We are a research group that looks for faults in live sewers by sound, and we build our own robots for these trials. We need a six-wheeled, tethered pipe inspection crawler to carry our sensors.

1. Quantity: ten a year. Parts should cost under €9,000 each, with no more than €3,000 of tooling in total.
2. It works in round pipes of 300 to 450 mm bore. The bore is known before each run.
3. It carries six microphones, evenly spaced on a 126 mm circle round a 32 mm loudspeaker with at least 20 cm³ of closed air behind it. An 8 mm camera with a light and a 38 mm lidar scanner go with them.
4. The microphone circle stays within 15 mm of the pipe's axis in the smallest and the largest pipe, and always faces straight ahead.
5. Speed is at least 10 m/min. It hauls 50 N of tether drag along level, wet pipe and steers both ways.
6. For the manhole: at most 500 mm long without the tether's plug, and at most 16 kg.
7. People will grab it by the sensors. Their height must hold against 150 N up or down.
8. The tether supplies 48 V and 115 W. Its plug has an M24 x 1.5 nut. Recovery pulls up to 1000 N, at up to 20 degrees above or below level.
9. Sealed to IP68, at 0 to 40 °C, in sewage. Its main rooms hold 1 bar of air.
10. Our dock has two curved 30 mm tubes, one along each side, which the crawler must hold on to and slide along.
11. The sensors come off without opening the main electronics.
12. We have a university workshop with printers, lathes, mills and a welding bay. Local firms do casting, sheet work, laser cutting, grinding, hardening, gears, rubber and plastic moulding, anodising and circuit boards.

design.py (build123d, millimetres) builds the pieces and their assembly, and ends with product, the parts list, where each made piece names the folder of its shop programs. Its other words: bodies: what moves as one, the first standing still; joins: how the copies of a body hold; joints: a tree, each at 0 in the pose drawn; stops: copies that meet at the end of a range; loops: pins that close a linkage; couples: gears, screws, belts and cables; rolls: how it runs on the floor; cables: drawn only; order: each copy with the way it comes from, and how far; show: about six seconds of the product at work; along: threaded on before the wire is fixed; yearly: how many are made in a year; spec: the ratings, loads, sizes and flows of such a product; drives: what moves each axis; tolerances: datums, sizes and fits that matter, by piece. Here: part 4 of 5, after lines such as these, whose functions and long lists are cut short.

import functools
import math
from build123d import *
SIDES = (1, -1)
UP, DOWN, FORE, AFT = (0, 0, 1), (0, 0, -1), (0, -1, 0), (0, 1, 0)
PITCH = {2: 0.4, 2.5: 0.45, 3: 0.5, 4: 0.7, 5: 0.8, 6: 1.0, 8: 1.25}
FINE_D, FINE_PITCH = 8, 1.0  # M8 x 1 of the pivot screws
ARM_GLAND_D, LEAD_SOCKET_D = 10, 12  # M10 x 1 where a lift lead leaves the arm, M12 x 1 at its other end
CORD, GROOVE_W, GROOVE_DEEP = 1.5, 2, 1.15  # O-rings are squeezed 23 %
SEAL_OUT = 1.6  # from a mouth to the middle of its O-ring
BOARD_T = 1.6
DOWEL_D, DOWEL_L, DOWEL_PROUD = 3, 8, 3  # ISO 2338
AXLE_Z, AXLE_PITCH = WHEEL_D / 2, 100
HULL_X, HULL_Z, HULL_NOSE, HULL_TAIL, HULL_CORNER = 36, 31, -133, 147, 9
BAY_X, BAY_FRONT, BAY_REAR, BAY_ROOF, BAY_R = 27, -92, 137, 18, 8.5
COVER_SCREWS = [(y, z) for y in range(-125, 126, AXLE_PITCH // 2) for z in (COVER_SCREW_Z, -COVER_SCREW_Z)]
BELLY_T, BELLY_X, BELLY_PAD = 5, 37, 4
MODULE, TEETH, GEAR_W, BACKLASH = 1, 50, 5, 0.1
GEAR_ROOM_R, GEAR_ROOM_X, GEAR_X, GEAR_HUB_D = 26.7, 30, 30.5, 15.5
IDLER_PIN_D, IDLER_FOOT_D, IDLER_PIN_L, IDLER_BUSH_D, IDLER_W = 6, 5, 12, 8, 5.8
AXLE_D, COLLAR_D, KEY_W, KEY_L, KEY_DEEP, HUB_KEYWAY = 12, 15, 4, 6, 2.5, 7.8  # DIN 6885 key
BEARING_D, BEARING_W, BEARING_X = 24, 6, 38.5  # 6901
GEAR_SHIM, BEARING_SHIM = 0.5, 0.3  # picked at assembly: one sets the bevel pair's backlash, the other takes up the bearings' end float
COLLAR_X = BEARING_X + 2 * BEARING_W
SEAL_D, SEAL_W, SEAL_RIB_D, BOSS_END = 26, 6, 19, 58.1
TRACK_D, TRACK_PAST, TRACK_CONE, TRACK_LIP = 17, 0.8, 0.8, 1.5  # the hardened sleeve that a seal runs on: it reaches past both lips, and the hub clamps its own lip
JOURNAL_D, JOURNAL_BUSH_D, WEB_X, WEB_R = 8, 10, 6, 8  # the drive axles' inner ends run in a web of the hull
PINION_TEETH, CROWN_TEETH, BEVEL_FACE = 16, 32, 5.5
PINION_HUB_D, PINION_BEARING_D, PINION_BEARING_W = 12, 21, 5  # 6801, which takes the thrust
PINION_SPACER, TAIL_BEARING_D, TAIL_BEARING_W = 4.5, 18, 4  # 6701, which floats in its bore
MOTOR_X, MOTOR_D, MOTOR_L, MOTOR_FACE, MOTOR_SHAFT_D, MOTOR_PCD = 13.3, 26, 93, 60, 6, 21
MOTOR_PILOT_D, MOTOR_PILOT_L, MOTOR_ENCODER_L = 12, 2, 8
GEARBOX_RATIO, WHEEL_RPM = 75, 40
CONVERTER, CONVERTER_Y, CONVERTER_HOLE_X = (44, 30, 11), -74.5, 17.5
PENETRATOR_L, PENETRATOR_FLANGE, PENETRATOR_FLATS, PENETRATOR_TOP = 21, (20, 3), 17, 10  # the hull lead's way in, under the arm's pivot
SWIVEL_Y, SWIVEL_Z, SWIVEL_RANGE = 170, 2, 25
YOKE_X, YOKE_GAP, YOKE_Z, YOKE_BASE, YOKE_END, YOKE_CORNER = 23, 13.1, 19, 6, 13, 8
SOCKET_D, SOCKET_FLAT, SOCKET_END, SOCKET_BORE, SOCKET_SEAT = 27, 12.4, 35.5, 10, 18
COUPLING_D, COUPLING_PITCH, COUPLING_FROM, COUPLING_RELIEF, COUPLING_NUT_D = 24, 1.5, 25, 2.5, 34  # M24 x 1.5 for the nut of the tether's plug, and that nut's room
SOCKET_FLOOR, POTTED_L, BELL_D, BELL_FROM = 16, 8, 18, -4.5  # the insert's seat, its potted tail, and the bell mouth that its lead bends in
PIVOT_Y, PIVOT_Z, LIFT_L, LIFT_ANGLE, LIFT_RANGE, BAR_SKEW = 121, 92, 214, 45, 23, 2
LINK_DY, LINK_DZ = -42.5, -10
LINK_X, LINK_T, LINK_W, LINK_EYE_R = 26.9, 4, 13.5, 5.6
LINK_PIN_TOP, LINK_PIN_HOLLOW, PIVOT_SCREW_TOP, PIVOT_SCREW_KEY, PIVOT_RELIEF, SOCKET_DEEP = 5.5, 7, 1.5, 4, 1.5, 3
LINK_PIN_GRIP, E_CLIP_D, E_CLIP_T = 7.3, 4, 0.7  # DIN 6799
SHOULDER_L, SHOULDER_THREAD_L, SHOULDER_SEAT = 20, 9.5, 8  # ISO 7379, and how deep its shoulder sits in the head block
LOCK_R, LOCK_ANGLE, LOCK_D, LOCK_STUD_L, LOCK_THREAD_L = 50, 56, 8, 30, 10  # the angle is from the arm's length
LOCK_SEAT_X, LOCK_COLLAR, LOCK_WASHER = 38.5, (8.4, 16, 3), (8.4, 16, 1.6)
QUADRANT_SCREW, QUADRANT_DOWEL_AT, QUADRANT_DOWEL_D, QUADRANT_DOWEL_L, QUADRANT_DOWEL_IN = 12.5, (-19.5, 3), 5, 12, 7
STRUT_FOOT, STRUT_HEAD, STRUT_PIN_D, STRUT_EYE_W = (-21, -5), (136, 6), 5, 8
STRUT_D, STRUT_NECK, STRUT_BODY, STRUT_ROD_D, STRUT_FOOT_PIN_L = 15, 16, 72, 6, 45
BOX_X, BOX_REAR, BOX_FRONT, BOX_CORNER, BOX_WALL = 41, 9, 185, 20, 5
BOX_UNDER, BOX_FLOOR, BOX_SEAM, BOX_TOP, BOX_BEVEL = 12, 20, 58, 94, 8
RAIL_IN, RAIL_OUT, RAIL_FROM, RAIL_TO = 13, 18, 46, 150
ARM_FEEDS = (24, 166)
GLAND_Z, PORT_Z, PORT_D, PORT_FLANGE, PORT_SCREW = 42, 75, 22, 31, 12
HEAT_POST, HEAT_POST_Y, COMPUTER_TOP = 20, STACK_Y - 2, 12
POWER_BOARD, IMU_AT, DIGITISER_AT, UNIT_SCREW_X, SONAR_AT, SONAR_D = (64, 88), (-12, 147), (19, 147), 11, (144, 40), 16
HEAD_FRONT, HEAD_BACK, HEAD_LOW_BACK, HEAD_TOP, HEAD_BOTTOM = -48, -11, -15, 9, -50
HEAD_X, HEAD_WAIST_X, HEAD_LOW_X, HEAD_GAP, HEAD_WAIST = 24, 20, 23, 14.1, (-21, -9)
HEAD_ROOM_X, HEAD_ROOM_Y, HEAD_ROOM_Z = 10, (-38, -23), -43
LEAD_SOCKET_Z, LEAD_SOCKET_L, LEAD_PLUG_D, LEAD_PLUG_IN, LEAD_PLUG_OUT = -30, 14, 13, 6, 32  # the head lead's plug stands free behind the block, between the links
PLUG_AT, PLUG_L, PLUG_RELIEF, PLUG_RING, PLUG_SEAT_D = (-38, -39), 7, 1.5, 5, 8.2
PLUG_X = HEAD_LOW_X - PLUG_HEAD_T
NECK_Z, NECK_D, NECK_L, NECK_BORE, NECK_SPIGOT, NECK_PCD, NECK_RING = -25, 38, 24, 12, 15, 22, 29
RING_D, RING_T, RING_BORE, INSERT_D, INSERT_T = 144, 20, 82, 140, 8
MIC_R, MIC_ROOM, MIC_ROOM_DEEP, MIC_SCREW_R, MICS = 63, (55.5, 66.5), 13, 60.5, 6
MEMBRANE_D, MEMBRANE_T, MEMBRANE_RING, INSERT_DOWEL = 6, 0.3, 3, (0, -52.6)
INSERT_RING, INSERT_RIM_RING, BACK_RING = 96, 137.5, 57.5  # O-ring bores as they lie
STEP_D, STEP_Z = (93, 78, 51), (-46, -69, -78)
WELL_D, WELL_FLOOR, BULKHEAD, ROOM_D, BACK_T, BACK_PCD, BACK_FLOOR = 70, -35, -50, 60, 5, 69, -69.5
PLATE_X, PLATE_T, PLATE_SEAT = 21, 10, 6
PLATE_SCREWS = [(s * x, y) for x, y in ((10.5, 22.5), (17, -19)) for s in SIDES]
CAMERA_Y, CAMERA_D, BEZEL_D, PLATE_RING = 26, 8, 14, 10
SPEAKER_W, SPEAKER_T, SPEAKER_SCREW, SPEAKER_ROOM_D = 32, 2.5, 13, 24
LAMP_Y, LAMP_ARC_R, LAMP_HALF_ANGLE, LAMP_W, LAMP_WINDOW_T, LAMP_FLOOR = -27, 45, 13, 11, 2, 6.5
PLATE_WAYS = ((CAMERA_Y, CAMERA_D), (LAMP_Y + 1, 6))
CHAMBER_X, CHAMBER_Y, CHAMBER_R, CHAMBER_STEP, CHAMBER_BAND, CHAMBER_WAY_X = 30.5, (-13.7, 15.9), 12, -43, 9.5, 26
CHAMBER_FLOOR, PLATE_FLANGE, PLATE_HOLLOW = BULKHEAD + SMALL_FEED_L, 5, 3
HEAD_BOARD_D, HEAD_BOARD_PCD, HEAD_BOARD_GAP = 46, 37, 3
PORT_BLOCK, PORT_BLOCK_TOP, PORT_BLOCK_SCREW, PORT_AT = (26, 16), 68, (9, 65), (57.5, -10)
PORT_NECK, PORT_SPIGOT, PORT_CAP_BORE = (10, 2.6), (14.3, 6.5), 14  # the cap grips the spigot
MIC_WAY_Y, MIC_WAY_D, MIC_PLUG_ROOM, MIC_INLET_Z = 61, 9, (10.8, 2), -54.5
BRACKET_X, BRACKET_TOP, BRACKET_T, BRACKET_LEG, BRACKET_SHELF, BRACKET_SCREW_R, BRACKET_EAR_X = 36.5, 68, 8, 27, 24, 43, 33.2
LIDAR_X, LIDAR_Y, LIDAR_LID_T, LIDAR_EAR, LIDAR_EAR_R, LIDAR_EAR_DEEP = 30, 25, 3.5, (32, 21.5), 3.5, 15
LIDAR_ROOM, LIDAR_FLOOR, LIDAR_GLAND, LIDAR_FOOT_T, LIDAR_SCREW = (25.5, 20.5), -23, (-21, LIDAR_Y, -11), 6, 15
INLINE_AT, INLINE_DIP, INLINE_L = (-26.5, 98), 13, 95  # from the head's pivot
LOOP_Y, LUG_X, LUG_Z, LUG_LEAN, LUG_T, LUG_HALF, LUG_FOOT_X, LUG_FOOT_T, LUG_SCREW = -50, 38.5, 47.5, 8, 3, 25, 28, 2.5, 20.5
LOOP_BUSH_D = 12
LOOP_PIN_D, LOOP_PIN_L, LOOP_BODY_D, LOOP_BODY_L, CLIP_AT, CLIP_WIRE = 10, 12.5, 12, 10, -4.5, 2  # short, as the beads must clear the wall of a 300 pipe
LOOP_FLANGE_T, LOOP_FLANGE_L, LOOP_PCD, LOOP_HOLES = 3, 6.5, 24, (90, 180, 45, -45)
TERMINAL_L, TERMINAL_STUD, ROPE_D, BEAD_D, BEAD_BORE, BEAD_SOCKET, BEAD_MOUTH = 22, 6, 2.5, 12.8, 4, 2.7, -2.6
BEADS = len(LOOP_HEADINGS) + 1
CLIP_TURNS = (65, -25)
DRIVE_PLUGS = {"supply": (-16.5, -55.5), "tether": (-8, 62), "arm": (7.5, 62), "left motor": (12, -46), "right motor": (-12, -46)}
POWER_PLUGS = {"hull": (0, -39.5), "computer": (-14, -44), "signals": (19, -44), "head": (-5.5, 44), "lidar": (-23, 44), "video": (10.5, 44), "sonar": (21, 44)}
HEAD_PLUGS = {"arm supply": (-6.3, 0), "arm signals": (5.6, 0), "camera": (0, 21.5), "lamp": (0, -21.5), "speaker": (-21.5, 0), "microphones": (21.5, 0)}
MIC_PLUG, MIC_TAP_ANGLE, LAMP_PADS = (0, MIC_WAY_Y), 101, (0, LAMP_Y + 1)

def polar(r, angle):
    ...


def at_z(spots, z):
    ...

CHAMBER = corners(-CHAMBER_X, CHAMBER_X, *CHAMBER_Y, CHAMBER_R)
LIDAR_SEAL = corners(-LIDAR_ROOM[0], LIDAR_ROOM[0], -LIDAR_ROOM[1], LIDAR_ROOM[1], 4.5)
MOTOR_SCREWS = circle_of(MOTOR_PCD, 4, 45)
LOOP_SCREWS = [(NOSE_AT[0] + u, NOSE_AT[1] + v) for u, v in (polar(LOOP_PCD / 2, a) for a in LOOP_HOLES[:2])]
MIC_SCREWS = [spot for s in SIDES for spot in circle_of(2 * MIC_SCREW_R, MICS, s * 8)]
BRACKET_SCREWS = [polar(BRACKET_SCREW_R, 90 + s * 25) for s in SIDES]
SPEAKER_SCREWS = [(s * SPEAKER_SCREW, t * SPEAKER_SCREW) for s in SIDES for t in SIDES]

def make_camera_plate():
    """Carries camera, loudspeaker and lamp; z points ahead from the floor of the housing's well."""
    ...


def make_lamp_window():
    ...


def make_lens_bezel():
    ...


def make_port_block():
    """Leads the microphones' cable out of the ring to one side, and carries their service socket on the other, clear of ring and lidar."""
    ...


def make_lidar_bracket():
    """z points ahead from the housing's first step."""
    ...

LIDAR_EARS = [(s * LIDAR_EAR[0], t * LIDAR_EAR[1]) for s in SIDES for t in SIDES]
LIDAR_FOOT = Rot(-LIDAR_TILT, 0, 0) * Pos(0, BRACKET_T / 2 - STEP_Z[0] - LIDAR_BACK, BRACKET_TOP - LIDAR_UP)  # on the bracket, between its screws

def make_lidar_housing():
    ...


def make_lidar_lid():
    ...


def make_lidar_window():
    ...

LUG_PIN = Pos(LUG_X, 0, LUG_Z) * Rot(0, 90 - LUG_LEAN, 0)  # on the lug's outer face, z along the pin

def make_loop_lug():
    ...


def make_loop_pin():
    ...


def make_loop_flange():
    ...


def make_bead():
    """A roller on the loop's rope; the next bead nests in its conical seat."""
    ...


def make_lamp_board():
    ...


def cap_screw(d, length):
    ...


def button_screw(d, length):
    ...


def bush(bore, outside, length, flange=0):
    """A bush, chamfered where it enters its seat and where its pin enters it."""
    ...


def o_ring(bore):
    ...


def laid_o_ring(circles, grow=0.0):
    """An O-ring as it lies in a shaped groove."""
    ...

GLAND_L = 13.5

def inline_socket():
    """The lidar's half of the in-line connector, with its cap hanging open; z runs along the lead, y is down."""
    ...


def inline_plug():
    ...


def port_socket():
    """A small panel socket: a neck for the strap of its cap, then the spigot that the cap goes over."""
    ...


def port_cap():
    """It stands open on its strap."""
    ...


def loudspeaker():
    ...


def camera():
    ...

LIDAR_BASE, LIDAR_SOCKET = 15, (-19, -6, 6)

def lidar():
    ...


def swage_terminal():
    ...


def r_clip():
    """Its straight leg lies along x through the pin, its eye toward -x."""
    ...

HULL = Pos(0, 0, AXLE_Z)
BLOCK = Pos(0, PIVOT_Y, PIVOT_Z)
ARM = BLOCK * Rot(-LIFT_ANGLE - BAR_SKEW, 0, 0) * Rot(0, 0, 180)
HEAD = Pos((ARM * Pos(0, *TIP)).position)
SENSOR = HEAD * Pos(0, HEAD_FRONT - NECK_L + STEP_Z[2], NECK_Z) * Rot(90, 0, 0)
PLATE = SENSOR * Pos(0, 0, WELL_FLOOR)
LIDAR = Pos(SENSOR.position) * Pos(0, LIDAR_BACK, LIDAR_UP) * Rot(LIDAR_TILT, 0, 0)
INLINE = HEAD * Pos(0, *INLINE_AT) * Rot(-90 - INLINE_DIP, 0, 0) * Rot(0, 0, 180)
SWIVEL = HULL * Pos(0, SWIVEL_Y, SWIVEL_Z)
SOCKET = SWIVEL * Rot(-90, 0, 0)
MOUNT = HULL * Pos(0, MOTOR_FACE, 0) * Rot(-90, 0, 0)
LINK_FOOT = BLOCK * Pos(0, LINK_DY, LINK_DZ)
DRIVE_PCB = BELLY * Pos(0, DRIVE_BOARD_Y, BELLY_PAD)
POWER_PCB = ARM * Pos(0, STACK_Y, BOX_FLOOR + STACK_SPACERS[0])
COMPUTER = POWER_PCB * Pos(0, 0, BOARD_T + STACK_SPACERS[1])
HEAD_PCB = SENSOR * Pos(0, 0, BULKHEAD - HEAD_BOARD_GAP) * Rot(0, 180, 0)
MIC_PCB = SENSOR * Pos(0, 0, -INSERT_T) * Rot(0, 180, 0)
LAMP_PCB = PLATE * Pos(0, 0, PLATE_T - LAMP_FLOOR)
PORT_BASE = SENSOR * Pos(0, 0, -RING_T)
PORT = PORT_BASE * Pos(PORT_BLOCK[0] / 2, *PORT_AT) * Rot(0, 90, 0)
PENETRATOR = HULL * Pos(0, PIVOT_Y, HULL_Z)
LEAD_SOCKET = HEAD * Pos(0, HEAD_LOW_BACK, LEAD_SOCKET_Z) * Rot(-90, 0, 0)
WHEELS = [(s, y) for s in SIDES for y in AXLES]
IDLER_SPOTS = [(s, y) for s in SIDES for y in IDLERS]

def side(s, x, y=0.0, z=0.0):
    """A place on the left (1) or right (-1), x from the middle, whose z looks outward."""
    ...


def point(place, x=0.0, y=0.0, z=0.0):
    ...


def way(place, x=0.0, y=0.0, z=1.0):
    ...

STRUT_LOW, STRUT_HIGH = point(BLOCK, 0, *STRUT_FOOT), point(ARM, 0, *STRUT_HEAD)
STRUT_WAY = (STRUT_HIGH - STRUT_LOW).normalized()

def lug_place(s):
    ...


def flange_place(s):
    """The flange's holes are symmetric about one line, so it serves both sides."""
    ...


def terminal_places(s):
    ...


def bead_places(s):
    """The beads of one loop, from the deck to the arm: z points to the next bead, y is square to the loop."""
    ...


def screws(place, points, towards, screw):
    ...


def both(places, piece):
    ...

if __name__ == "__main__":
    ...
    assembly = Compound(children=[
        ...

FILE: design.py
        *screws(MIC_PCB, at_z(MIC_SCREWS, BOARD_T), UP, cap_screw(2, 5)),  # Microphone board screw
        PLATE * make_camera_plate(),  # Camera plate-1
        *[PLATE * Pos(0, y, GROOVE_DEEP - CORD / 2) * o_ring(PLATE_RING) for y, _ in PLATE_WAYS],  # Camera plate O-ring
        PLATE * Pos(0, 0, GROOVE_DEEP - CORD / 2) * laid_o_ring(CHAMBER, SEAL_OUT),  # Chamber O-ring-1
        *screws(PLATE, at_z(PLATE_SCREWS, PLATE_SEAT), UP, cap_screw(3, 10)),  # Camera plate screw
        PLATE * Pos(0, CAMERA_Y, 0) * camera(),  # Camera-1
        PLATE * Pos(0, CAMERA_Y, PLATE_T) * make_lens_bezel(),  # Lens bezel-1
        PLATE * Pos(0, 0, PLATE_T) * loudspeaker(),  # Loudspeaker-1
        *screws(PLATE, at_z(SPEAKER_SCREWS, PLATE_T + SPEAKER_T), UP, cap_screw(2, 6)),  # Speaker screw
        LAMP_PCB * make_lamp_board(),  # Lamp board-1
        PLATE * Pos(0, 0, PLATE_T - LAMP_WINDOW_T) * make_lamp_window(),  # Lamp window-1
        PORT_BASE * make_port_block(),  # Port block-1
        SENSOR * Pos(0, MIC_WAY_Y, GROOVE_DEEP - CORD / 2 - RING_T) * o_ring(MIC_WAY_D),  # Port block O-ring-1
        *screws(SENSOR, [(s * PORT_BLOCK_SCREW[0], PORT_BLOCK_SCREW[1], -RING_T - PORT_BLOCK[1]) for s in SIDES], DOWN, cap_screw(2.5, 20)),  # Port block screw
        PORT * port_socket(),  # Port socket-1
        PORT * port_cap(),  # Port cap-1
        SENSOR * Pos(0, 0, STEP_Z[0]) * make_lidar_bracket(),  # Lidar bracket-1
        *screws(SENSOR, at_z(BRACKET_SCREWS, STEP_Z[0] - BRACKET_T + 1), DOWN, cap_screw(3, 12)),  # Bracket screw
        LIDAR * make_lidar_housing(),  # Lidar housing-1
        *screws(LIDAR * LIDAR_FOOT, [(s * BRACKET_EAR_X, 0, LIDAR_FOOT_T) for s in SIDES], UP, cap_screw(3, 12)),  # Lidar housing screw
        LIDAR * Pos(0, 0, LIDAR_FLOOR) * lidar(),  # Lidar-1
        *screws(LIDAR, [(s * LIDAR_SCREW, LIDAR_SCREW, LIDAR_FLOOR + LIDAR_BASE) for s in SIDES], UP, cap_screw(2.5, 20)),  # Lidar screw
        LIDAR * Pos(0, 0, CORD / 2 - GROOVE_DEEP - LIDAR_LID_T) * laid_o_ring(LIDAR_SEAL, 2.2),  # Lidar O-ring-1
        LIDAR * make_lidar_lid(),  # Lidar lid-1
        LIDAR * make_lidar_window(),  # Lidar window-1
        *screws(LIDAR, at_z(LIDAR_EARS, 0), UP, button_screw(2.5, 8)),  # Lidar lid screw
        INLINE * Rot(0, 0, 180) * inline_socket(),  # In-line socket-1
        INLINE * inline_plug(),  # In-line plug-1
        *both([lug_place(s) for s in SIDES], make_loop_lug()),  # Loop lug
        *both([lug_place(s) * LUG_PIN * Pos(0, 0, -LUG_T) for s in SIDES], bush(LOOP_PIN_D + 0.1, LOOP_BUSH_D, LUG_T)),  # Loop bush
        *both([lug_place(s) * LUG_PIN * Rot(0, 0, turn) for s, turn in zip(SIDES, CLIP_TURNS)], make_loop_pin()),  # Loop pin
        *both([lug_place(s) * LUG_PIN * Rot(0, 0, turn) * Pos(0, 0, CLIP_AT) * Rot(flip, 0, 0) for s, turn, flip in zip(SIDES, CLIP_TURNS, (0, 180))], r_clip()),  # R-clip
        *both([flange_place(-s) for s in SIDES], make_loop_flange()),  # Loop flange
        *[ARM * side(-s, BOX_X + LOOP_FLANGE_T, y, z) * cap_screw(3, 8) for s in SIDES for y, z in LOOP_SCREWS],  # Flange screw
        *both([place for s in SIDES for place in terminal_places(s)], swage_terminal()),  # Swage terminal
        *both([place for s in SIDES for place in bead_places(s)], make_bead()),  # Bead
    ])


# ---------------------------------------------------------------- product

ALU, INOX, GEAR_STEEL = "aluminium 6061-T6", "stainless steel 316", "alloy steel 42CrMo4"
BLACK, BRIGHT = "black anodised", "stainless steel"


def made(name, material, finish, **more):
    return {name: {"folder": name.lower().replace(" ", "_"), "material": material, "finish": finish, **more}}


def thread(male, d, start, end, pitch=None):
    return {"male": male, "d": d, "pitch": pitch or PITCH[d], "from": list(start), "to": list(end)}


def bought(what, finish=BRIGHT, material=INOX, **more):
    return {"bought": what, "finish": finish, "material": material, **more}


def rubber(what):
    return bought(what, "black rubber", "rubber NBR")


def some(piece, *numbers):
    return [f"{piece}-{n}" for n in numbers]


def every(piece, count, first=1):
    return some(piece, *range(first, first + count))


def ones(*pieces):
    return [f"{piece}-1" for piece in pieces]


def put(copies, towards, travel=60, **more):
    return {"put": copies, "from": list(towards), "travel": travel, **more}


def group(name, first, *steps):
    return {"group": name, "steps": [{"put": first}, *steps]}


GEARMOTOR = f"DC motor 26 mm, 24 V 30 W, 6000 rpm, with all-steel planetary gearbox {GEARBOX_RATIO}:1, 4.5 N m continuous, short shaft with two flats, magnetic encoder and suppression capacitors"
STRUT = "gas strut 6/15, 20 mm stroke, 230 N, epoxy-coated tube and nitrided rod"
INLINE_NAME = "in-line circular connector IP68, 4 poles, with tethered cap"
LEAD_NAME = f"keyed push-pull connector IP68, 12 poles, 2 A: bulkhead socket M12 x 1 with O-ring and leads, plug {LEAD_PLUG_D} x {LEAD_PLUG_IN + LEAD_PLUG_OUT} on a moulded lead"
TAIL_BEARING = f"ball bearing 6701, {PINION_HUB_D} x {TAIL_BEARING_D} x {TAIL_BEARING_W}"
SERVICE_NAME = "flanged RJ45 panel socket IP68 with gasket, screw cap and ball chain"
cheek_threads = lambda gap, x: [thread(False, FINE_D, (s * x, 0, 0), (s * gap, 0, 0), FINE_PITCH) for s in SIDES]

pieces = {
    **made("Hull", INOX, BRIGHT), **made("Coupling disc", GEAR_STEEL, "blackened steel"), **made("Lock quadrant", ALU, BLACK),
    **made("Bevel carrier", ALU, "aluminium"), **made("Seal sleeve", "stainless steel 420", BRIGHT), **made("Side cover", INOX, BRIGHT), **made("Deck cover", ALU, BLACK), **made("Deck strip", ALU, BLACK), **made("Belly cover", ALU, BLACK),
    **made("Nose plate", ALU, BLACK), **made("Motor mount", ALU, "aluminium"), **made("Axle", INOX, BRIGHT), **made("Drive axle", INOX, BRIGHT),
    **made("Axle gear", GEAR_STEEL, "blackened steel"), **made("Idler gear", GEAR_STEEL, "blackened steel"),
    **made("Hub", INOX, BRIGHT), **made("Tyre", "rubber CR", "black rubber"), **made("Wheel washer", INOX, BRIGHT),
    **made("Tether yoke", INOX, BRIGHT, threads=cheek_threads(YOKE_GAP, YOKE_X)), **made("Tether sleeve", "acetal (POM)", "black plastic"),
    **made("Tether socket", INOX, BRIGHT, threads=[thread(True, COUPLING_D, (0, 0, COUPLING_FROM + COUPLING_RELIEF), (0, 0, SOCKET_END), COUPLING_PITCH)]),
    **made("Pivot block", ALU, "aluminium"), **made("Trunnion", INOX, BRIGHT), **made("Pivot cover", INOX, BRIGHT),
    **made("Cheek plate", INOX, BRIGHT), **made("Link", INOX, BRIGHT), **made("Link pin", INOX, BRIGHT), **made("Link spacer", INOX, BRIGHT),
    **made("Pivot screw", INOX, BRIGHT, threads=[thread(True, FINE_D, (0, 0, -PIVOT_RELIEF), (0, 0, HEAD_GAP - HEAD_X + 0.1), FINE_PITCH)]),
    **made("Arm", ALU, BLACK, threads=[thread(False, ARM_GLAND_D, (0, y, BOX_FLOOR), (0, y, BOX_UNDER), FINE_PITCH) for y in ARM_FEEDS]), **made("Arm lid", ALU, BLACK),
    **made("Head block", ALU, BLACK, threads=[*cheek_threads(HEAD_GAP, HEAD_X), thread(False, 5, (PLUG_X - GROOVE_DEEP, *PLUG_AT), (PLUG_X - PLUG_L - 1.3, *PLUG_AT)),
                                              thread(False, LEAD_SOCKET_D, (0, HEAD_LOW_BACK, LEAD_SOCKET_Z), (0, HEAD_ROOM_Y[1], LEAD_SOCKET_Z), FINE_PITCH)]), **made("Head cover", ALU, BLACK),
    **made("Pressure plug", INOX, BRIGHT, threads=[thread(True, 5, (0, 0, -PLUG_RELIEF), (0, 0, -PLUG_L))]), **made("Neck", INOX, BRIGHT),
    **made("Back cover", ALU, BLACK), **made("Sensor housing", ALU, BLACK), **made("Ring", ALU, BLACK), **made("Face insert", ALU, BLACK), **made("Camera plate", ALU, BLACK),
    **made("Lamp window", "acrylic", "clear"), **made("Lens bezel", INOX, BRIGHT), **made("Port block", ALU, BLACK),
    **made("Lidar bracket", ALU, BLACK), **made("Lidar housing", ALU, BLACK), **made("Lidar lid", ALU, BLACK), **made("Lidar window", "acrylic", "clear"),
    **made("Loop lug", INOX, BRIGHT), **made("Loop pin", INOX, BRIGHT), **made("Loop flange", INOX, BRIGHT), **made("Bead", INOX, "chrome"),
    **{name: made(name, "FR4", "green plastic")[name] for name in ("Drive board", "Power board", "Interface board", "Microphone board", "Lamp board")},
    **{name: {"bought": f"{size}, A4, thread lock", "finish": BRIGHT} for size, names in {
        "ISO10642 M2.5x8": ("Ring screw",), "ISO10642 M3x8": ("Motor screw", "Nose screw", "Pivot cover screw"),
        "ISO10642 M3x10": ("Side cover screw", "Belly screw", "Deck screw", "Back cover screw"), "ISO10642 M4x10": ("Yoke screw",), "ISO10642 M5x16": ("Quadrant screw",),
        "ISO4762 M2x5": ("Microphone board screw",), "ISO4762 M2.5x6": ("Inertial unit screw",), "ISO4762 M2.5x8": ("Interface board screw",), "ISO4762 M2.5x20": ("Port block screw",),
        "ISO4762 M2.5x30": ("Stack screw",), "ISO4762 M3x6": ("Drive board screw", "Socket screw"), "ISO4762 M3x8": ("Cheek screw",), "ISO4762 M3x10": ("Mount screw",),
        "ISO4762 M3x12": ("Bracket screw",), "ISO4762 M3x16": ("Converter screw",), "ISO4762 M4x10": ("Lid screw",),
        "ISO4762 M4x12": ("Short carrier screw",), "ISO4762 M4x16": ("Front block screw",), "ISO4762 M4x30": ("Rear block screw",), "ISO4762 M4x40": ("Neck screw", "Long carrier screw"),
        "ISO7380 M2.5x8": ("Lidar lid screw",), "ISO7380 M3x8": ("Head cover screw",), "ISO7380 M3x16": ("Strip screw",), "ISO7380 M5x12": ("Wheel screw",)}.items() for name in names},
    **{name: {"bought": f"{size}, A4, thread lock", "finish": "blackened steel"} for name, size in (("Insert screw", "ISO4762 M2.5x8"), ("Camera plate screw", "ISO4762 M3x10"),
                                                                                                 ("Flange screw", "ISO4762 M3x8"), ("Lidar housing screw", "ISO4762 M3x12"))},
    **{f"{place} dowel": {"bought": f"ISO2338 {DOWEL_D}x{DOWEL_L}, A4", "finish": BRIGHT} for place in ("Hull", "Mount", "Cheek", "Lid", "Insert")},
    "Speaker screw": {"bought": "ISO4762 M2x6, A4, nylon patch", "finish": "blackened steel"}, "Lidar screw": {"bought": "ISO4762 M2.5x20, A4, nylon patch", "finish": BRIGHT},
    "Digitiser screw": {"bought": "ISO4762 M2.5x6, A4, nylon patch", "finish": BRIGHT},
    "Quadrant dowel": {"bought": f"ISO2338 {QUADRANT_DOWEL_D}x{QUADRANT_DOWEL_L}, A4", "finish": BRIGHT},
    "Lock stud": bought(f"stud bolt DIN 976 M{LOCK_D} x {LOCK_STUD_L}, A4-80, thread lock", threads=[thread(True, LOCK_D, (0, 0, 0), (0, 0, -LOCK_STUD_L))]),
    "Lock collar": bought("spacer {} x {} x {}".format(*LOCK_COLLAR)), "Lock washer": {"bought": f"ISO7089 M{LOCK_D}, A4", "finish": BRIGHT},
    "Lock nut": {"bought": f"ISO7040 M{LOCK_D}, stainless, waxed against galling", "finish": BRIGHT},
    "Shoulder screw": bought("shoulder screw ISO 7379 6 x 20, M5, strain-hardened 316 with a yield of 600 MPa, thread lock", threads=[thread(True, 5, (0, 0, -SHOULDER_L), (0, 0, -SHOULDER_L - SHOULDER_THREAD_L))]),
    "Idler pin": bought(f"stepped dowel pin {IDLER_FOOT_D} / {IDLER_PIN_D} x {IDLER_PIN_L}, hardened and ground", "steel", "bearing steel 100Cr6"),
    "Strut foot pin": bought(f"pull dowel DIN 7979 {STRUT_PIN_D} x {STRUT_FOOT_PIN_L}"), "Strut head pin": bought(f"dowel pin {STRUT_PIN_D} x {2 * RAIL_OUT} with one knurled end"),
    "Link pin clip": {"bought": f"DIN6799 {E_CLIP_D}, A4", "finish": BRIGHT, "flexible": True},
    "Bearing inner ring": {"bought": "BEARING 6901"}, "Bearing outer ring": {"bought": "BEARING 6901"},
    "Pinion bearing inner ring": {"bought": "BEARING 6801"}, "Pinion bearing outer ring": {"bought": "BEARING 6801"},
    "Tail bearing inner ring": bought(TAIL_BEARING, "steel", "bearing steel 100Cr6"), "Tail bearing outer ring": bought(TAIL_BEARING, "steel", "bearing steel 100Cr6"),
    "Pinion spacer": bought(f"bearing spacer {PINION_HUB_D} x 14 x {PINION_SPACER}"),
    "Bearing shim": bought(f"shim ring DIN 988 17 x {BEARING_D} x {BEARING_SHIM}, picked from 0.1 to 0.6"), "Gear shim": bought(f"shim ring {AXLE_D} x 16 x {GEAR_SHIM}, picked from 0.3 to 0.8"),
    "Axle seal": rubber(f"double-lip pressure shaft seal {TRACK_D} x {SEAL_D} x {SEAL_W}, NBR, two stainless garter springs, 3 bar, grease between the lips"),
    "Web bush": bought(f"PTFE-lined bronze bush {JOURNAL_D} x {JOURNAL_BUSH_D} x {2 * WEB_X}", "bronze", "phosphor bronze"),
    "Bore circlip": bought("circlip DIN 472 24", "blackened steel", "spring steel", flexible=True), "Axle circlip": bought("circlip DIN 471 12", "blackened steel", "spring steel", flexible=True),
    "Key": bought("parallel key DIN 6885 B 4 x 4 x 6"), "Drive key": bought("parallel key DIN 6885 B 4 x 4 x 18"),
    "Idler bush": bought("sintered bronze bush 6 x 8 x 5", "bronze", "sintered bronze"),
    "Link bush": bought("polymer bush 6 x 8 x 4", "dark grey plastic", "acetal (POM)"), "Head bush": bought("flanged polymer bush 6 x 8 x 7", "dark grey plastic", "acetal (POM)"),
    "Trunnion bush": bought("flanged polymer bush 8 x 10 x 8", "dark grey plastic", "acetal (POM)"),
    "Loop bush": bought("polymer bush 10 x 12 x 3", "dark grey plastic", "acetal (POM)"), "Cable bush": bought("ribbed nylon cable bush 10 x 6", "black plastic", "PA6"),
    "Thrust washer": bought("shim washer 6 x 11 x 1"), "Wave washer": bought("DIN137 M6"),
    "Crown wheel": bought(f"stock bevel gear, module {MODULE}, {CROWN_TEETH} teeth, hardened, keyed 12 bore", "blackened steel", "case-hardening steel 16MnCr5"),
    "Bevel pinion": bought(f"stock bevel gear, module {MODULE}, {PINION_TEETH} teeth, hardened, ground {PINION_HUB_D} shank with a drive slot", "blackened steel", "case-hardening steel 16MnCr5"),
    "Gearmotor": bought(GEARMOTOR, "steel", "steel C45", grams=290, threads=[thread(False, 3, (u, v, 0), (u, v, -5.5)) for u, v in MOTOR_SCREWS]),
    "Gearmotor shaft": bought(GEARMOTOR, "steel", "steel C45"),
    "Supply converter": bought("isolated DC-DC converter with baseplate, 48 V to 24 V 150 W, fused inlet", "black plastic", ALU, grams=45),
    "Tether connector": bought("keyed tether socket insert IP68, 7 poles, 48 V 4 A, with a potted back and a moulded-on sheathed lead", "brass", "brass C360", grams=24),
    "Lead socket": bought(LEAD_NAME, "nickel", "brass C360", grams=9, threads=[thread(True, LEAD_SOCKET_D, (0, 0, 0), (0, 0, -7.5), FINE_PITCH)]), "Lead plug": bought(LEAD_NAME, "nickel", "brass C360", grams=16),
    "Hull penetrator": bought("bulkhead penetrator M12 x 1 IP68 with face O-ring, moulded on a lead of 12 cores, 2 A", grams=16, threads=[thread(True, LEAD_SOCKET_D, (0, 0, 0), (0, 0, -PENETRATOR_L), FINE_PITCH)]),
    "Penetrator nut": bought("thin nut ISO 8675 M12 x 1, A4, thread lock", threads=[thread(False, LEAD_SOCKET_D, (0, 0, 0), (0, 0, 6), FINE_PITCH)]),
    "Arm gland": bought("nickel-plated cable gland M10 x 1 IP68", "nickel", "brass C360", grams=10, threads=[thread(True, ARM_GLAND_D, (0, 0, 0), (0, 0, -5), FINE_PITCH)]),
    "Feed-through": bought("potted cable feed-through 8 x 8", BLACK, ALU), "Small feed-through": bought("potted cable feed-through 4 x 3"),
    "Neck cable bush": bought("ribbed nylon cable bush 12 x 6", "black plastic", "PA6"),
    "Fill valve": bought("air fill valve M5 with sealing washer and cap", grams=2, threads=[thread(True, 5, (0, 0, 0), (0, 0, -4.5))]),
    "Gas strut": bought(STRUT, "black paint", "steel C45", grams=55), "Gas strut rod": bought(STRUT, "blackened steel", "steel C45", grams=22),
    "Service socket": bought(SERVICE_NAME, "black plastic", "PA6-GF30", grams=22), "Cap chain": bought(SERVICE_NAME, grams=1),
    "Gland": bought("nickel-plated cable gland M8 IP68", "nickel", "brass C360", grams=8, threads=[thread(True, 8, (0, 0, 0), (0, 0, -5))]),
    "Computer": bought("single-board computer 85 x 56, 5 V 8 W, with storage and multichannel audio converter", "green plastic", "FR4", grams=75),
    "Short spacer": bought("spacer 2.7 x 5 x 5", "brass", "brass C360"), "Long spacer": bought("spacer 2.7 x 5 x 18", "brass", "brass C360"), "Head spacer": bought(f"spacer 2.7 x 5 x {HEAD_BOARD_GAP}", "brass", "brass C360"),
    "Thermal pad": bought(f"self-adhesive thermal gap pad {HEAT_POST} x {HEAT_POST} x 2", "grey rubber", "silicone"),
    "Inertial unit": bought("inertial measurement unit, 9 axes, USB 5 V", "orange paint", ALU, grams=9),
    "Video digitiser": bought("video digitiser, composite 75 ohm to USB, 5 V 0.5 W", "black plastic", "ABS", grams=6),
    "Side sonar": bought("sealed ultrasonic range sensor 16 mm, 5 V", "black plastic", "PBT-GF30", grams=8),
    "Microphone membrane": bought(f"acoustic vent {MEMBRANE_D} mm IP68: a porous film laminated to a self-adhesive PET ring", "white plastic", "PET"),
    "Camera": bought("sealed miniature camera 8 mm, 5 V, composite video", "#20306a plastic", "glass", grams=3),
    "Loudspeaker": bought("waterproof loudspeaker 32 mm, 8 ohm 2 W, with gasket", "black plastic", "ABS", grams=22),
    "Port socket": bought(f"panel socket M8 x 1 IP68, 5 poles, {PORT_SPIGOT[0]} spigot", "black plastic", "PA6-GF30", grams=2, threads=[thread(True, 8, (0, 0, 0), (0, 0, -4), FINE_PITCH)]),
    "Port cap": rubber("rubber dust cap with strap"),
    "Lidar": bought("360 degree lidar scanner 38 mm, 5 V 0.9 W", "light grey plastic", "ABS", grams=47),
    "In-line socket": bought(INLINE_NAME, "black plastic", "PA6-GF30", grams=16), "In-line plug": bought(INLINE_NAME, "black plastic", "PA6-GF30", grams=12),
    "R-clip": bought("R-clip DIN 11024, 2 mm", BRIGHT, "stainless spring steel 301", flexible=True),
    "Swage terminal": bought(f"swage stud terminal M6 for 2.5 mm wire rope, stud cut to {TERMINAL_STUD}", threads=[thread(True, 6, (0, 0, 0), (0, 0, -TERMINAL_STUD))]),
    **{name: rubber(f"O-ring of {CORD} cord, NBR") for name in ("Side cover O-ring", "Belly O-ring", "Deck O-ring", "Arm O-ring", "Head cover O-ring", "Lidar O-ring", "Chamber O-ring")},
    **{name: rubber(f"ORING {bore}x{CORD}") for name, bore in (("Air way O-ring", 3), ("Neck O-ring", NECK_RING), ("Insert inner O-ring", INSERT_RING), ("Membrane O-ring", MEMBRANE_RING),
                                                               ("Camera plate O-ring", PLATE_RING), ("Plug O-ring", PLUG_RING), ("Port block O-ring", MIC_WAY_D))},
    # A piston's ring is bought 2 % small, so that it clings to its groove on the way in
    **{name: rubber(f"O-ring of {CORD} cord, NBR, bore {bore}, stretched in its groove") for name, bore in (("Back cover O-ring", BACK_RING - 1), ("Insert outer O-ring", INSERT_RIM_RING - 2.5))},
}

HAND = {1: "left", -1: "right"}
WHEEL_NAMES = [f"{HAND[s]} {place} wheel" for s in SIDES for place in ("front", "middle", "rear")]
IDLER_NAMES = [f"{HAND[s]} {place} idler" for s in SIDES for place in ("front", "rear")]
AXLE_COPIES = [*some("Axle", 1, 2), "Drive axle-1", *some("Axle", 3, 4), "Drive axle-2"]
GEAR_KEYS = [*some("Key", 7, 8), "Drive key-1", *some("Key", 9, 10), "Drive key-2"]
BEAD_NAMES = {s: [f"{HAND[s]} bead {k + 1}" for k in range(BEADS)] for s in SIDES}
X = [1, 0, 0]

bodies = {
    "frame": ["Hull-1"],
    **{name: [AXLE_COPIES[n - 1], *some("Bearing inner ring", 2 * n - 1, 2 * n), *(f"{piece}-{n}" for piece in ("Key", "Seal sleeve", "Gear shim", "Axle gear", "Axle circlip", "Hub", "Tyre", "Wheel washer", "Wheel screw")),
              GEAR_KEYS[n - 1], *([f"Crown wheel-{n // 3}"] if n % 3 == 0 else [])] for n, name in enumerate(WHEEL_NAMES, 1)},
    **{name: [f"Idler gear-{n}", f"Idler bush-{n}"] for n, name in enumerate(IDLER_NAMES, 1)},
    **{f"{HAND[s]} motor": [f"{piece}-{n}" for piece in ("Gearmotor shaft", "Coupling disc", "Bevel pinion", "Pinion bearing inner ring", "Pinion spacer", "Tail bearing inner ring")] for n, s in enumerate(SIDES, 1)},
    "tether socket": ones("Tether socket", "Tether sleeve", "Tether connector"),
    **{f"{HAND[s]} link": [f"Link-{n}", *some("Link bush", 2 * n - 1, 2 * n)] for n, s in enumerate(SIDES, 1)},
    "arm": [*ones("Arm", "Arm lid", "Arm O-ring", "Service socket", "Cap chain", "Gland", "Power board", "Computer", "Thermal pad", "Inertial unit", "Video digitiser", "Side sonar", "Strut head pin",
                  "Lock stud", "Lock collar", "Lock washer", "Lock nut"), "Fill valve-2",
            *(copy for piece in ("Lid screw", "Socket screw", "Short spacer", "Long spacer", "Stack screw", "Flange screw") for copy in every(piece, 4)),
            *(copy for piece in ("Inertial unit screw", "Digitiser screw", "Arm gland", "Lid dowel", "Trunnion bush", "Head bush", "Loop flange") for copy in every(piece, 2)), *some("Swage terminal", 2, 4)],
    "head": [*ones("Head block", "Head cover", "Head cover O-ring", "Pressure plug", "Plug O-ring", "Neck", "Back cover", "Neck cable bush", "Back cover O-ring", "Sensor housing", "Interface board", "Ring", "Face insert",
                   "Insert inner O-ring", "Insert outer O-ring", "Microphone board", "Camera plate", "Camera", "Lens bezel", "Loudspeaker", "Lamp board", "Lamp window", "Port block", "Port block O-ring", "Port socket",
                   "Port cap", "Lidar bracket", "Lidar housing", "Lidar", "Lidar O-ring", "Lidar lid", "Lidar window", "Small feed-through", "Insert dowel", "Chamber O-ring", "Lead socket", "Lead plug"),
             "Fill valve-3", "Gland-2", *some("Pivot screw", 3, 4),
             *(copy for count, names in {2: ("Link spacer", "Thrust washer", "Shoulder screw", "Head cover screw", "Neck O-ring", "Port block screw", "Bracket screw", "Lidar housing screw", "Lidar screw", "Feed-through",
                                             "Camera plate O-ring"),
                                         4: ("Neck screw", "Back cover screw", "Head spacer", "Interface board screw", "Camera plate screw", "Speaker screw", "Lidar lid screw"),
                                         6: ("Ring screw", "Insert screw", "Microphone membrane", "Membrane O-ring"), len(MIC_SCREWS): ("Microphone board screw",)}.items() for piece in names for copy in every(piece, count))],
    "strut rod": ones("Gas strut rod"), "strut cylinder": ones("Gas strut"),
    **{f"{HAND[s]} loop pin": [f"Loop pin-{n}", f"R-clip-{n}", f"Swage terminal-{2 * n - 1}"] for n, s in enumerate(SIDES, 1)},
    "lead connector": ones("In-line socket", "In-line plug"),
    **{name: [f"Bead-{n}"] for n, name in enumerate(BEAD_NAMES[1] + BEAD_NAMES[-1], 1)},
}

joins = [
    *([f"Tyre-{n}", f"Hub-{n}", "overmould"] for n in range(1, 7)),
    *([f"Bearing outer ring-{n}", f"Side cover-{(n + 5) // 6}", "press"] for n in range(1, 13)),
    *([f"Axle seal-{n}", f"Side cover-{(n + 2) // 3}", "press"] for n in range(1, 7)), *([f"Seal sleeve-{n}", shaft, "press"] for n, shaft in enumerate(AXLE_COPIES, 1)),
    *([f"Pinion bearing outer ring-{n}", "Bevel carrier-1", "press"] for n in (1, 2)), ["Web bush-1", "Hull-1", "press"],
    *([f"{bearing} bearing inner ring-{n}", f"Bevel pinion-{n}", "press"] for bearing in ("Pinion", "Tail") for n in (1, 2)), ["Quadrant dowel-1", "Pivot block-1", "press"],
    *([copy, f"{seat}-1", "press"] for place, count, seat in (("Hull", 6, "Hull"), ("Mount", 2, "Bevel carrier"), ("Cheek", 4, "Pivot block"), ("Lid", 2, "Arm"), ("Insert", 1, "Ring")) for copy in every(f"{place} dowel", count)),
    *([f"Bearing inner ring-{n}", AXLE_COPIES[(n - 1) // 2], "press"] for n in range(1, 13)),
    *([f"Idler pin-{n}", "Hull-1", "press"] for n in range(1, 5)), *([f"Idler bush-{n}", f"Idler gear-{n}", "press"] for n in range(1, 5)),
    *([f"Link bush-{n}", f"Link-{(n + 1) // 2}", "press"] for n in range(1, 5)),
    *([copy, "Arm-1", "press"] for copy in (*every("Trunnion bush", 2), *every("Head bush", 2), "Strut head pin-1")), ["Strut foot pin-1", "Pivot block-1", "press"],
    *([f"Feed-through-{n}", wall, "glue"] for n, wall in enumerate(ones("Port block", "Sensor housing"), 1)), ["Small feed-through-1", "Sensor housing-1", "glue"],
    *([f"R-clip-{n}", f"Loop pin-{n}", "clamp"] for n in (1, 2)), *([f"Loop bush-{n}", f"Loop lug-{n}", "press"] for n in (1, 2)),
    ["Cable bush-1", "Tether yoke-1", "press"],
    *([copy, "Camera plate-1", "glue"] for copy in ones("Camera", "Lens bezel", "Lamp board", "Lamp window")),
    ["Tether sleeve-1", "Tether socket-1", "snap"], ["Tether connector-1", "Tether socket-1", "glue"], ["Side sonar-1", "Arm-1", "glue"], ["Lidar window-1", "Lidar lid-1", "glue"],
    ["Port cap-1", "Port socket-1", "press"], ["Neck cable bush-1", "Back cover-1", "press"], ["Thermal pad-1", "Computer-1", "glue"],
    *([copy, "Face insert-1", "glue"] for copy in every("Microphone membrane", MICS)),
]


def hinge(name, parent, body, at, axis=X, **more):
    return {"name": name, "type": "hinge", "on": parent, "moves": body, "at": list(at), "axis": list(axis), **more}


def loop_joints(s):
    """A loop hangs from the arm, bends at each bead and ends in its deck pin."""
    places, names = bead_places(s)[::-1], BEAD_NAMES[s][::-1]
    ball = lambda name, parent, place: {**hinge(name, parent, name, place.position, way(place), slack=True), "type": "ball"}
    between = [hinge(name, before, name, place.position, way(place, 0, 1, 0), slack=True) for before, name, place in zip(names[1:], names[2:], places[1:])]
    return [hinge(names[0], "arm", names[0], places[0].position, way(places[0]), slack=True), ball(names[1], names[0], places[0]), *between, ball(f"{HAND[s]} loop pin", names[-1], places[-1])]


joints = [
    *(hinge(name, "frame", name, (s * COLLAR_X, y, AXLE_Z)) for name, (s, y) in zip(WHEEL_NAMES, WHEELS)),
    *(hinge(name, "frame", name, (s * (GEAR_X + GEAR_W / 2), y, AXLE_Z)) for name, (s, y) in zip(IDLER_NAMES, IDLER_SPOTS)),
    *(hinge(f"{HAND[s]} motor", "frame", f"{HAND[s]} motor", point(MOUNT, s * MOTOR_X), AFT) for s in SIDES),
    hinge("tether swivel", "frame", "tether socket", SWIVEL.position, range=[-SWIVEL_RANGE, SWIVEL_RANGE], holds_by=["Wave washer-1", "Tether socket-1"]),
    # The lift has no motor: a hand moves it, and the lock nut keeps it. At 10 N m on the nut, 6 kN on two faces 50 from the pivot hold 90 N m
    hinge("lift", "frame", "arm", BLOCK.position, range=[0, LIFT_RANGE], holds_by=["Lock collar-1", "Lock quadrant-1"]),
    *(hinge(f"{HAND[s]} link", "frame", f"{HAND[s]} link", point(LINK_FOOT, s * (LINK_X + LINK_T / 2))) for s in SIDES),
    hinge("head", "arm", "head", HEAD.position),
    hinge("strut foot", "frame", "strut rod", STRUT_LOW),
    {"name": "strut", "type": "slide", "on": "strut rod", "moves": "strut cylinder", "at": list(STRUT_LOW + STRUT_WAY * 75), "axis": list(STRUT_WAY)},
    hinge("lead", "arm", "lead connector", point(ARM, 0, BOX_FRONT + 14, GLAND_Z), slack=True),
    *loop_joints(1), *loop_joints(-1),
]

loops = [
    *({"between": [f"{HAND[s]} link", "head"], "at": list(point(HEAD, s * (LINK_X + LINK_T / 2), LINK_DY, LINK_DZ)), "axis": X} for s in SIDES),
    {"between": ["strut cylinder", "arm"], "at": list(STRUT_HIGH), "axis": X},
    *({"between": [f"{HAND[s]} loop pin", "frame"], "at": list(point(lug_place(s) * LUG_PIN, 0, 0, z)), "axis": list(way(lug_place(s) * LUG_PIN))} for s in SIDES for z in (0, -LUG_T)),
]

couples = [{"follows": "lead", "drive": "lift", "ratio": -0.9, "cable": True}]
for k, s in enumerate(SIDES):
    front, middle, rear = WHEEL_NAMES[3 * k:3 * k + 3]
    train = [(rear, f"Axle gear-{3 * k + 3}"), (IDLER_NAMES[2 * k + 1], f"Idler gear-{2 * k + 2}"), (middle, f"Axle gear-{3 * k + 2}"), (IDLER_NAMES[2 * k], f"Idler gear-{2 * k + 1}"), (front, f"Axle gear-{3 * k + 1}")]
    couples += [{"follows": b, "drive": a, "ratio": -1, "between": [gear_b, gear_a]} for (a, gear_a), (b, gear_b) in zip(train, train[1:])]
    couples.append({"follows": f"{HAND[s]} motor", "drive": rear, "ratio": s * CROWN_TEETH / PINION_TEETH, "between": [f"Bevel pinion-{k + 1}", f"Crown wheel-{k + 1}"]})


def run(body, place, *points):
    """Points of a cable, each (x, y, z, dx, dy, dz) in that place."""
    return [[body, list(point(place, *p[:3])), list(way(place, *p[3:]).normalized())] for p in points]


def cable(d, *runs, finish="black rubber"):
    return {"d": d, "finish": finish, "through": [p for points in runs for p in points]}


def plug_down(name):
    return run("frame", DRIVE_PCB, (*DRIVE_PLUGS[name], BOARD_T + 1, *DOWN))


def plug_ahead(name):
    return run("frame", DRIVE_PCB, (*DRIVE_PLUGS[name], PLUG_Z, *FORE))


def tether_cores(*points):
    """From the end of the tether lead's sheath, under the web and the bevel carrier."""
    return run("frame", HULL, (0, BAY_REAR - GLAND_L + 2, SWIVEL_Z, *FORE), *points)


def spare_turn(y, r, top, drop):
    """One flat turn of a lead over the belly cover, from its left side round to there again."""
    return [(polar(r, -90 * k)[0], y + polar(r, -90 * k)[1], top - drop * k / 4, *polar(1, -90 * k - 90), 0) for k in range(5)]


def rope(s):
    low, high = terminal_places(s)
    return cable(ROPE_D, run(f"{HAND[s]} loop pin", low, (0, 0, TERMINAL_L - 15, *UP), (0, 0, TERMINAL_L, *UP)),
                 *(run(name, place, (0, 0, 0, *UP)) for name, place in zip(BEAD_NAMES[s], bead_places(s))), run("arm", high, (0, 0, TERMINAL_L, *DOWN), (0, 0, TERMINAL_L - 15, *DOWN)), finish=BRIGHT)


PLUG_Z = BOARD_T + 2  # the middle of a side-entry plug over its board
CONVERTER_TOP = BELLY_PAD + CONVERTER[2] - HULL_Z
# 48 V, 2.4 A: tether, poles 1 and 2 -> supply converter. The stop button at the surface cuts this rail, and with it the drives.
# 24 V, 6.2 A to be had and 4.4 A taken at most: supply converter -> drive board (fuse, TVS) -> two DRV8871 bridges, limited to 1.8 A each -> gearmotors; their encoders come back in the same leads.
# 24 V, 0.8 A of that: drive board (2 A fuse) -> hull lead -> power board, which makes 5 V, 3 A for the computer, the lidar, the side sonar and the head lead.
# 5 V, 1 A of that: head lead (two cores each way) -> interface board -> camera, lamp board (switched, 0.5 A), loudspeaker (amplifier); its 3.3 V feeds the microphone board.
# Signal ground: tether, pole 7 -> drive board. It ties the robot's isolated 0 V to the surface's, and carries no supply current.
# CAN: tether, poles 3 and 4 -> drive board -> hull lead -> power board -> computer; both transceivers bear 60 V, over their clamps' 40. The hull's pressure and tilt sensors are on the drive board.
# Video: camera -> head lead -> power board, and from there through the digitiser to the computer, and through a balanced line driver -> hull lead -> drive board (clamp) -> tether, poles 5 and 6.
# Microphones: microphone board -> interface board; a second header taps their clock and three data lines, through 1 k each, for the port socket, where the array is calibrated.
# The inertial unit, the digitiser and the service socket plug into the computer. There are no brakes and no fans.
# The hull lead and the head lead belong to the arm, and leave it by glands: the one ends in the hull's penetrator, the other in a plug behind the head block.
# A lead passes its gland with bare crimped contacts, which then click into their housing. The microphones' plug passes through the holes of its two feed-throughs.
# The leads in the hull have length to spare, so that they are plugged in with the belly cover held a hand's thickness off.
cables = [
    cable(4, run("tether socket", SOCKET, (0, 0, SOCKET_FLOOR - POTTED_L, *DOWN), (0, 0, 4, *DOWN)), run("frame", HULL, (0, HULL_TAIL + 1, SWIVEL_Z, *FORE), (0, BAY_REAR - GLAND_L + 2, SWIVEL_Z, *FORE))),
    cable(2.4, tether_cores((-6.5, 98, -17.6, *FORE), (-6.5, 60, -18.4, *FORE), (0, 30, -12, *FORE), (0, -31, -12, *FORE), (0, -44, 3, *UP), (0, -55, 15, *FORE), (0, CONVERTER_Y + 8, 3, *DOWN),
                            (0, CONVERTER_Y + 8, CONVERTER_TOP, *DOWN))),
    cable(2, tether_cores((-7.5, 118, 2, -1, 0, 0), (-15, 125, 0.5, 0, 1, -0.3), (-15.5, 133.5, -10, *DOWN), (-15.5, 122, -23.4, *FORE), (-15, 102, -23.4, *FORE), (-8, 80, -23.4, *FORE)), plug_ahead("tether")),
    cable(2.4, run("frame", HULL, (-12, CONVERTER_Y + 7, CONVERTER_TOP, *UP), (-14, -58.5, -6.5, -0.3, 1, 0)), plug_down("supply"), finish="red rubber"),
    *(cable(2.4, run("frame", HULL, (s * MOTOR_X, MOTOR_FACE - MOTOR_L - MOTOR_ENCODER_L, 0, *FORE), (s * 18, -72, 2, *FORE), (s * 12, -81, -4, -s, 0, -1), (s * 6, -72, -10, *AFT), (s * 10, -51, -11, s * 0.2, 1, -0.1)),
            plug_down(f"{HAND[s]} motor")) for s in SIDES),
    cable(3, run("frame", HULL, (0, PIVOT_Y, HULL_Z - PENETRATOR_L, *DOWN), (5, PIVOT_Y, 0.5, 1, 0, -0.9), (10.5, PIVOT_Y, -9.5, *DOWN), *spare_turn(110, 11, -21, 4.5), (7.5, 82, -23.4, *FORE)), plug_ahead("arm")),
    cable(3, run("frame", PENETRATOR, (0, 0, PENETRATOR_TOP, *UP)), run("arm", ARM, (0, ARM_FEEDS[0], BOX_FLOOR - 5, *UP), (0, ARM_FEEDS[0], BOX_FLOOR + GLAND_L, *UP), (0, 36.5, 46, *AFT)),
          run("arm", POWER_PCB, (*POWER_PLUGS["hull"], 8, *DOWN), (*POWER_PLUGS["hull"], BOARD_T + 1, *DOWN))),
    *(cable(2.4, run("arm", POWER_PCB * Pos(POWER_PLUGS[name]), (0, deep, PLUG_Z + 0.5, *FORE), (0, -10, 15, *UP)), run("arm", COMPUTER, (s * 14, -24, 7, *AFT))) for name, s, deep in (("computer", -1, 5), ("signals", 1, 1))),
    cable(1.5, run("arm", ARM, (IMU_AT[0], IMU_AT[1], BOX_FLOOR + 9, *UP), (IMU_AT[0], IMU_AT[1] + 3, BOX_FLOOR + 22, *UP)), run("arm", COMPUTER, (IMU_AT[0], 54, 6, *FORE))),
    cable(1.2, run("arm", POWER_PCB, (*POWER_PLUGS["video"], PLUG_Z, *AFT)), run("arm", ARM, (DIGITISER_AT[0] - 5, DIGITISER_AT[1] - 7, BOX_FLOOR + 5.5, *AFT))),
    cable(1.5, run("arm", ARM, (DIGITISER_AT[0] - 4, DIGITISER_AT[1], BOX_FLOOR + 7, *UP), (DIGITISER_AT[0] - 4, DIGITISER_AT[1] + 3, BOX_FLOOR + 22, *UP)), run("arm", COMPUTER, (DIGITISER_AT[0] - 4, 54, 6, *FORE))),
    cable(1.5, run("arm", ARM, (BOX_X - 11, *SONAR_AT, -1, 0, 0), (21, SONAR_AT[0], SONAR_AT[1] - 5, -0.3, 0, -1)), run("arm", POWER_PCB, (*POWER_PLUGS["sonar"], PLUG_Z, *FORE))),
    cable(3, run("arm", ARM, (0, BOX_FRONT - 14, PORT_Z, *FORE)), run("arm", COMPUTER, (0, 54, 11, *FORE))),
    cable(1.2, run("head", LIDAR, (*LIDAR_SOCKET[:2], LIDAR_FLOOR + LIDAR_SOCKET[2], -1, 0, 0), (-23.4, -1, -16, *AFT), (-21.6, 13, LIDAR_GLAND[2], *AFT))),
    cable(4.4, run("head", LIDAR, (-21.6, 13, LIDAR_GLAND[2], *AFT), *((LIDAR_GLAND[0], LIDAR_Y + y, LIDAR_GLAND[2], *AFT) for y in (-3, GLAND_L)), (-12, 57, -19, 0.5, 1, -0.4)),
          run("lead connector", INLINE, (0, 0, 0, *UP))),
    cable(4.4, run("lead connector", INLINE, (0, 0, INLINE_L, 0, -0.6, 1)), run("arm", ARM, (0, BOX_FRONT + 14, GLAND_Z, *FORE), (0, BOX_FRONT - 12, GLAND_Z, *FORE), (-8, 160, 38, -1, -1, -0.4))),
    cable(1.5, run("arm", ARM, (-8, 160, 38, -1, -1, -0.4), (-21, 143, 33, 0, -1, -0.3)), run("arm", POWER_PCB, (*POWER_PLUGS["lidar"], PLUG_Z, *FORE))),
    cable(3, run("arm", POWER_PCB, (*POWER_PLUGS["head"], PLUG_Z, *AFT)), run("arm", ARM, (3, ARM_FEEDS[1] - 10, 43.5, *AFT), (0, ARM_FEEDS[1], BOX_FLOOR + GLAND_L, *DOWN), (0, ARM_FEEDS[1], BOX_UNDER + 3, *DOWN),
          (-2, ARM_FEEDS[1] - 5, BOX_UNDER - 8, -0.2, -1, -0.9)), run("arm", HEAD, (4, 35.5, -41.5, *FORE), (2, 26, -35.8, -0.15, -0.45, 0.9)), run("head", LEAD_SOCKET, (0, 0, LEAD_PLUG_OUT, *DOWN))),
    cable(3, run("head", LEAD_SOCKET, (0, 0, -LEAD_SOCKET_L, *DOWN)), run("head", HEAD, (0, HEAD_FRONT - 5, NECK_Z, *FORE)), run("head", HEAD_PCB, (0, 0, 25, *DOWN), (0, 0, 20, *DOWN))),
    *(cable(2, run("head", HEAD_PCB, (0, 0, 20, *DOWN), (*HEAD_PLUGS[name], BOARD_T + 1, *DOWN))) for name in ("arm supply", "arm signals")),
    *(cable(1.2, run("head", PLATE, (0, y, z, *DOWN)), run("head", HEAD_PCB, (0, y, -1.5, *UP), (*HEAD_PLUGS[name], PLUG_Z - 0.5, 0, -y, 0)))
      for name, y, z in (("camera", CAMERA_Y, 0), ("lamp", LAMP_Y + 1, PLATE_T - LAMP_FLOOR))),
    *(cable(0.9, run("head", PLATE, (6, y, PLATE_T - 7, *DOWN), (12, y, -4, *X), (20, y, -4, *X)), run("head", SENSOR, *((CHAMBER_WAY_X, y, z, *DOWN) for z in (CHAMBER_FLOOR + 1, BULKHEAD))),
            run("head", HEAD_PCB, (-CHAMBER_WAY_X, y, -0.2, *UP), (HEAD_PLUGS["speaker"][0], y, PLUG_Z - 0.5, *X)), finish=f"{colour} rubber") for y, colour in ((0.5, "red"), (-0.5, "black"))),
    cable(2, run("head", MIC_PCB, (*MIC_PLUG, BOARD_T + 1, *UP)), run("head", PORT_BASE, (1, MIC_WAY_Y - 1, -2, *DOWN), (-5, *PORT_AT, -1, 0, 0), (-PORT_BLOCK[0] / 2, *PORT_AT, -1, 0, 0)),
          run("head", SENSOR, (-44, 31, -40, -0.6, -1, -0.4), (-54, 10, -51, 0, -1, -0.4), (-STEP_D[1] / 2 - 3, 0, MIC_INLET_Z, *X), (-ROOM_D / 2, 0, MIC_INLET_Z, *X)),
          run("head", HEAD_PCB, (*HEAD_PLUGS["microphones"], PLUG_Z - 0.5, -1, 0, 0))),
    cable(1, run("head", PORT, (0, 0, -4, *DOWN), (0, 0, -6, *DOWN)), run("head", PORT_BASE, *((2.5, MIC_WAY_Y - 2.6, z, *UP) for z in (-5, 5))),
          run("head", MIC_PCB, (-6.5, MIC_WAY_Y - 2, BOARD_T + 1.6, -1, 0.2, 0), (*polar(MIC_WAY_Y, MIC_TAP_ANGLE), BOARD_T + 1.5, *polar(1, MIC_TAP_ANGLE + 90), 0))),
    rope(1), rope(-1),
]


def side_module(k, s):
    """One side's cover with its axles and gears, built on the bench."""
    inside, wheels = (-s, 0, 0), range(3 * k + 1, 3 * k + 4)
    pair = lambda piece, outer: [f"{piece}-{2 * n - 1 + outer}" for n in wheels]
    sleeved = [step for n in wheels for step in (group(f"axle {n}", [AXLE_COPIES[n - 1]], put([f"Seal sleeve-{n}"], (s, 0, 0), 20)), put([f"@axle {n}"], inside, 40))]
    return group(f"{HAND[s]} side", [f"Side cover-{k + 1}"], put(some("Bearing shim", *wheels), inside, 30), *sleeved,
                 *(put(pair("Bearing inner ring", outer) + pair("Bearing outer ring", outer), inside, 60) for outer in (1, 0)), put(some("Bore circlip", *wheels), inside, 30),
                 put(some("Axle seal", *wheels), (s, 0, 0), 20), put(some("Gear shim", *wheels), inside, 45), put(GEAR_KEYS[3 * k:3 * k + 2], inside, 30), {"put": [GEAR_KEYS[3 * k + 2]], "path": [[0, 0, -3 * s], [-40 * s, 0, 0]]},
                 put(some("Axle gear", *wheels), inside, 45), put([f"Crown wheel-{k + 1}"], inside, 40),
                 put(some("Axle circlip", *wheels), inside, 20), put([f"Side cover O-ring-{k + 1}"], inside, 30))


def loop_steps(k, s):
    """A loop is strung and swaged on the bench, then pinned to the deck."""
    (low, high), places = terminal_places(s), bead_places(s)
    beads = [put([copy], way(before), 15) for copy, before in zip(every("Bead", BEADS, k * BEADS + 1), [low, *places])]
    strung = group(f"{HAND[s]} loop", [f"Loop pin-{k + 1}"], put([f"Swage terminal-{2 * k + 1}"], way(low), 20), *beads, put([f"Swage terminal-{2 * k + 2}"], -way(high), 20), put([f"Loop flange-{k + 1}"], -way(high), 20))
    return [strung, put([f"@{HAND[s]} loop"], way(low), 30), put([f"R-clip-{k + 1}"], way(lug_place(s) * LUG_PIN * Rot(0, 0, CLIP_TURNS[k]), -1, 0, 0), 20)]


def each_side(piece, count=1, travel=40, first=1):
    """Copies that go in from outside, the left ones first."""
    return [put(every(piece, count, first + k * count), (s, 0, 0), travel) for k, s in enumerate(SIDES)]


LID_WAY, NOSE_WAY, LIDAR_WAY, LIDAR_AFT = way(ARM), way(ARM, *AFT), way(LIDAR), way(LIDAR, *AFT)
order = [
    {"put": ones("Hull")},
    put(ones("Web bush"), X), put(some("Hull dowel", 1, 2), DOWN), put(some("Hull dowel", 3, 4), UP, 20), put(some("Hull dowel", 5, 6), AFT, 20),
    group("motors", ones("Motor mount"), put(every("Gearmotor", 2) + every("Gearmotor shaft", 2), FORE, 30), put(every("Motor screw", 8), AFT, 30), put(every("Coupling disc", 2), AFT, 10),
          group("carrier", ones("Bevel carrier"), put(every("Mount dowel", 2), FORE, 10), put(every("Pinion bearing inner ring", 2) + every("Pinion bearing outer ring", 2), AFT, 20), put(every("Bevel pinion", 2), AFT, 30),
                put(every("Pinion spacer", 2), FORE, 20), put(every("Tail bearing inner ring", 2) + every("Tail bearing outer ring", 2), FORE, 20)),
          put(["@carrier"], AFT, 30), put(every("Mount screw", 4), FORE, 110)),
    put(["@motors"], DOWN), put(ones("Long carrier screw", "Short carrier screw"), DOWN),
    *each_side("Idler pin", 2, 20),
    *(step for n, (s, _) in enumerate(IDLER_SPOTS, 1) for step in (group(f"idler {n}", [f"Idler gear-{n}"], put([f"Idler bush-{n}"], (s, 0, 0), 10)), put([f"@idler {n}"], (s, 0, 0), 20))),
    # Each bevel pair's backlash is read through the open belly, and set to 0.1 to 0.2 with its drive axle's gear shim
    *(step for k, s in enumerate(SIDES) for step in (side_module(k, s), put([f"@{HAND[s]} side"], (s, 0, 0), 45))),
    *each_side("Side cover screw", len(COVER_SCREWS), 20),
    put(ones("Nose plate"), FORE, 40), put(every("Nose screw", 2), FORE),
    group("deck", ones("Deck cover"), put(ones("Deck O-ring"), DOWN, 10)), put(["@deck"], UP, 20),
    put(every("Loop lug", 2), UP, 20), *(put([f"Loop bush-{n}"], way(lug_place(s) * LUG_PIN), 10) for n, s in enumerate(SIDES, 1)),
    put(every("Deck screw", 5), UP, 30), put(ones("Deck strip"), X, 30), put(every("Strip screw", 3), UP, 30),
    group("block", ones("Pivot block"), put(ones("Air way O-ring"), DOWN, 10), put(ones("Fill valve"), X, 20), put(ones("Quadrant dowel"), (-1, 0, 0), 10), *each_side("Cheek dowel", 2, 10)), put(["@block"], UP, 20),
    put(every("Front block screw", 2) + every("Rear block screw", 2), UP, 50),
    group("arm", ones("Arm"), *each_side("Trunnion bush"), *each_side("Head bush"), put(every("Arm gland", 2) + every("Lid dowel", 2), LID_WAY),
          put(ones("Inertial unit", "Video digitiser") + every("Short spacer", 4), LID_WAY), put(every("Inertial unit screw", 2) + every("Digitiser screw", 2), LID_WAY),
          put(ones("Side sonar"), (-1, 0, 0), 20), put(ones("Gland"), NOSE_WAY), put(some("Fill valve", 2), -NOSE_WAY, 30),
          put(ones("Power board"), LID_WAY), put(every("Long spacer", 4), LID_WAY), put(ones("Computer"), LID_WAY), put(every("Stack screw", 4), LID_WAY),
          group("lid", ones("Arm lid"), put(ones("Service socket", "Cap chain"), NOSE_WAY), put(every("Socket screw", 4), NOSE_WAY)),
          put(ones("Arm O-ring", "Thermal pad"), LID_WAY, 20), put(["@lid"], LID_WAY), put(every("Lid screw", 4), LID_WAY),
          put(ones("Lock stud"), (-1, 0, 0), 20), put(ones("Gas strut", "Gas strut rod"), -LID_WAY, 40), put(ones("Strut head pin"), X, 70)),
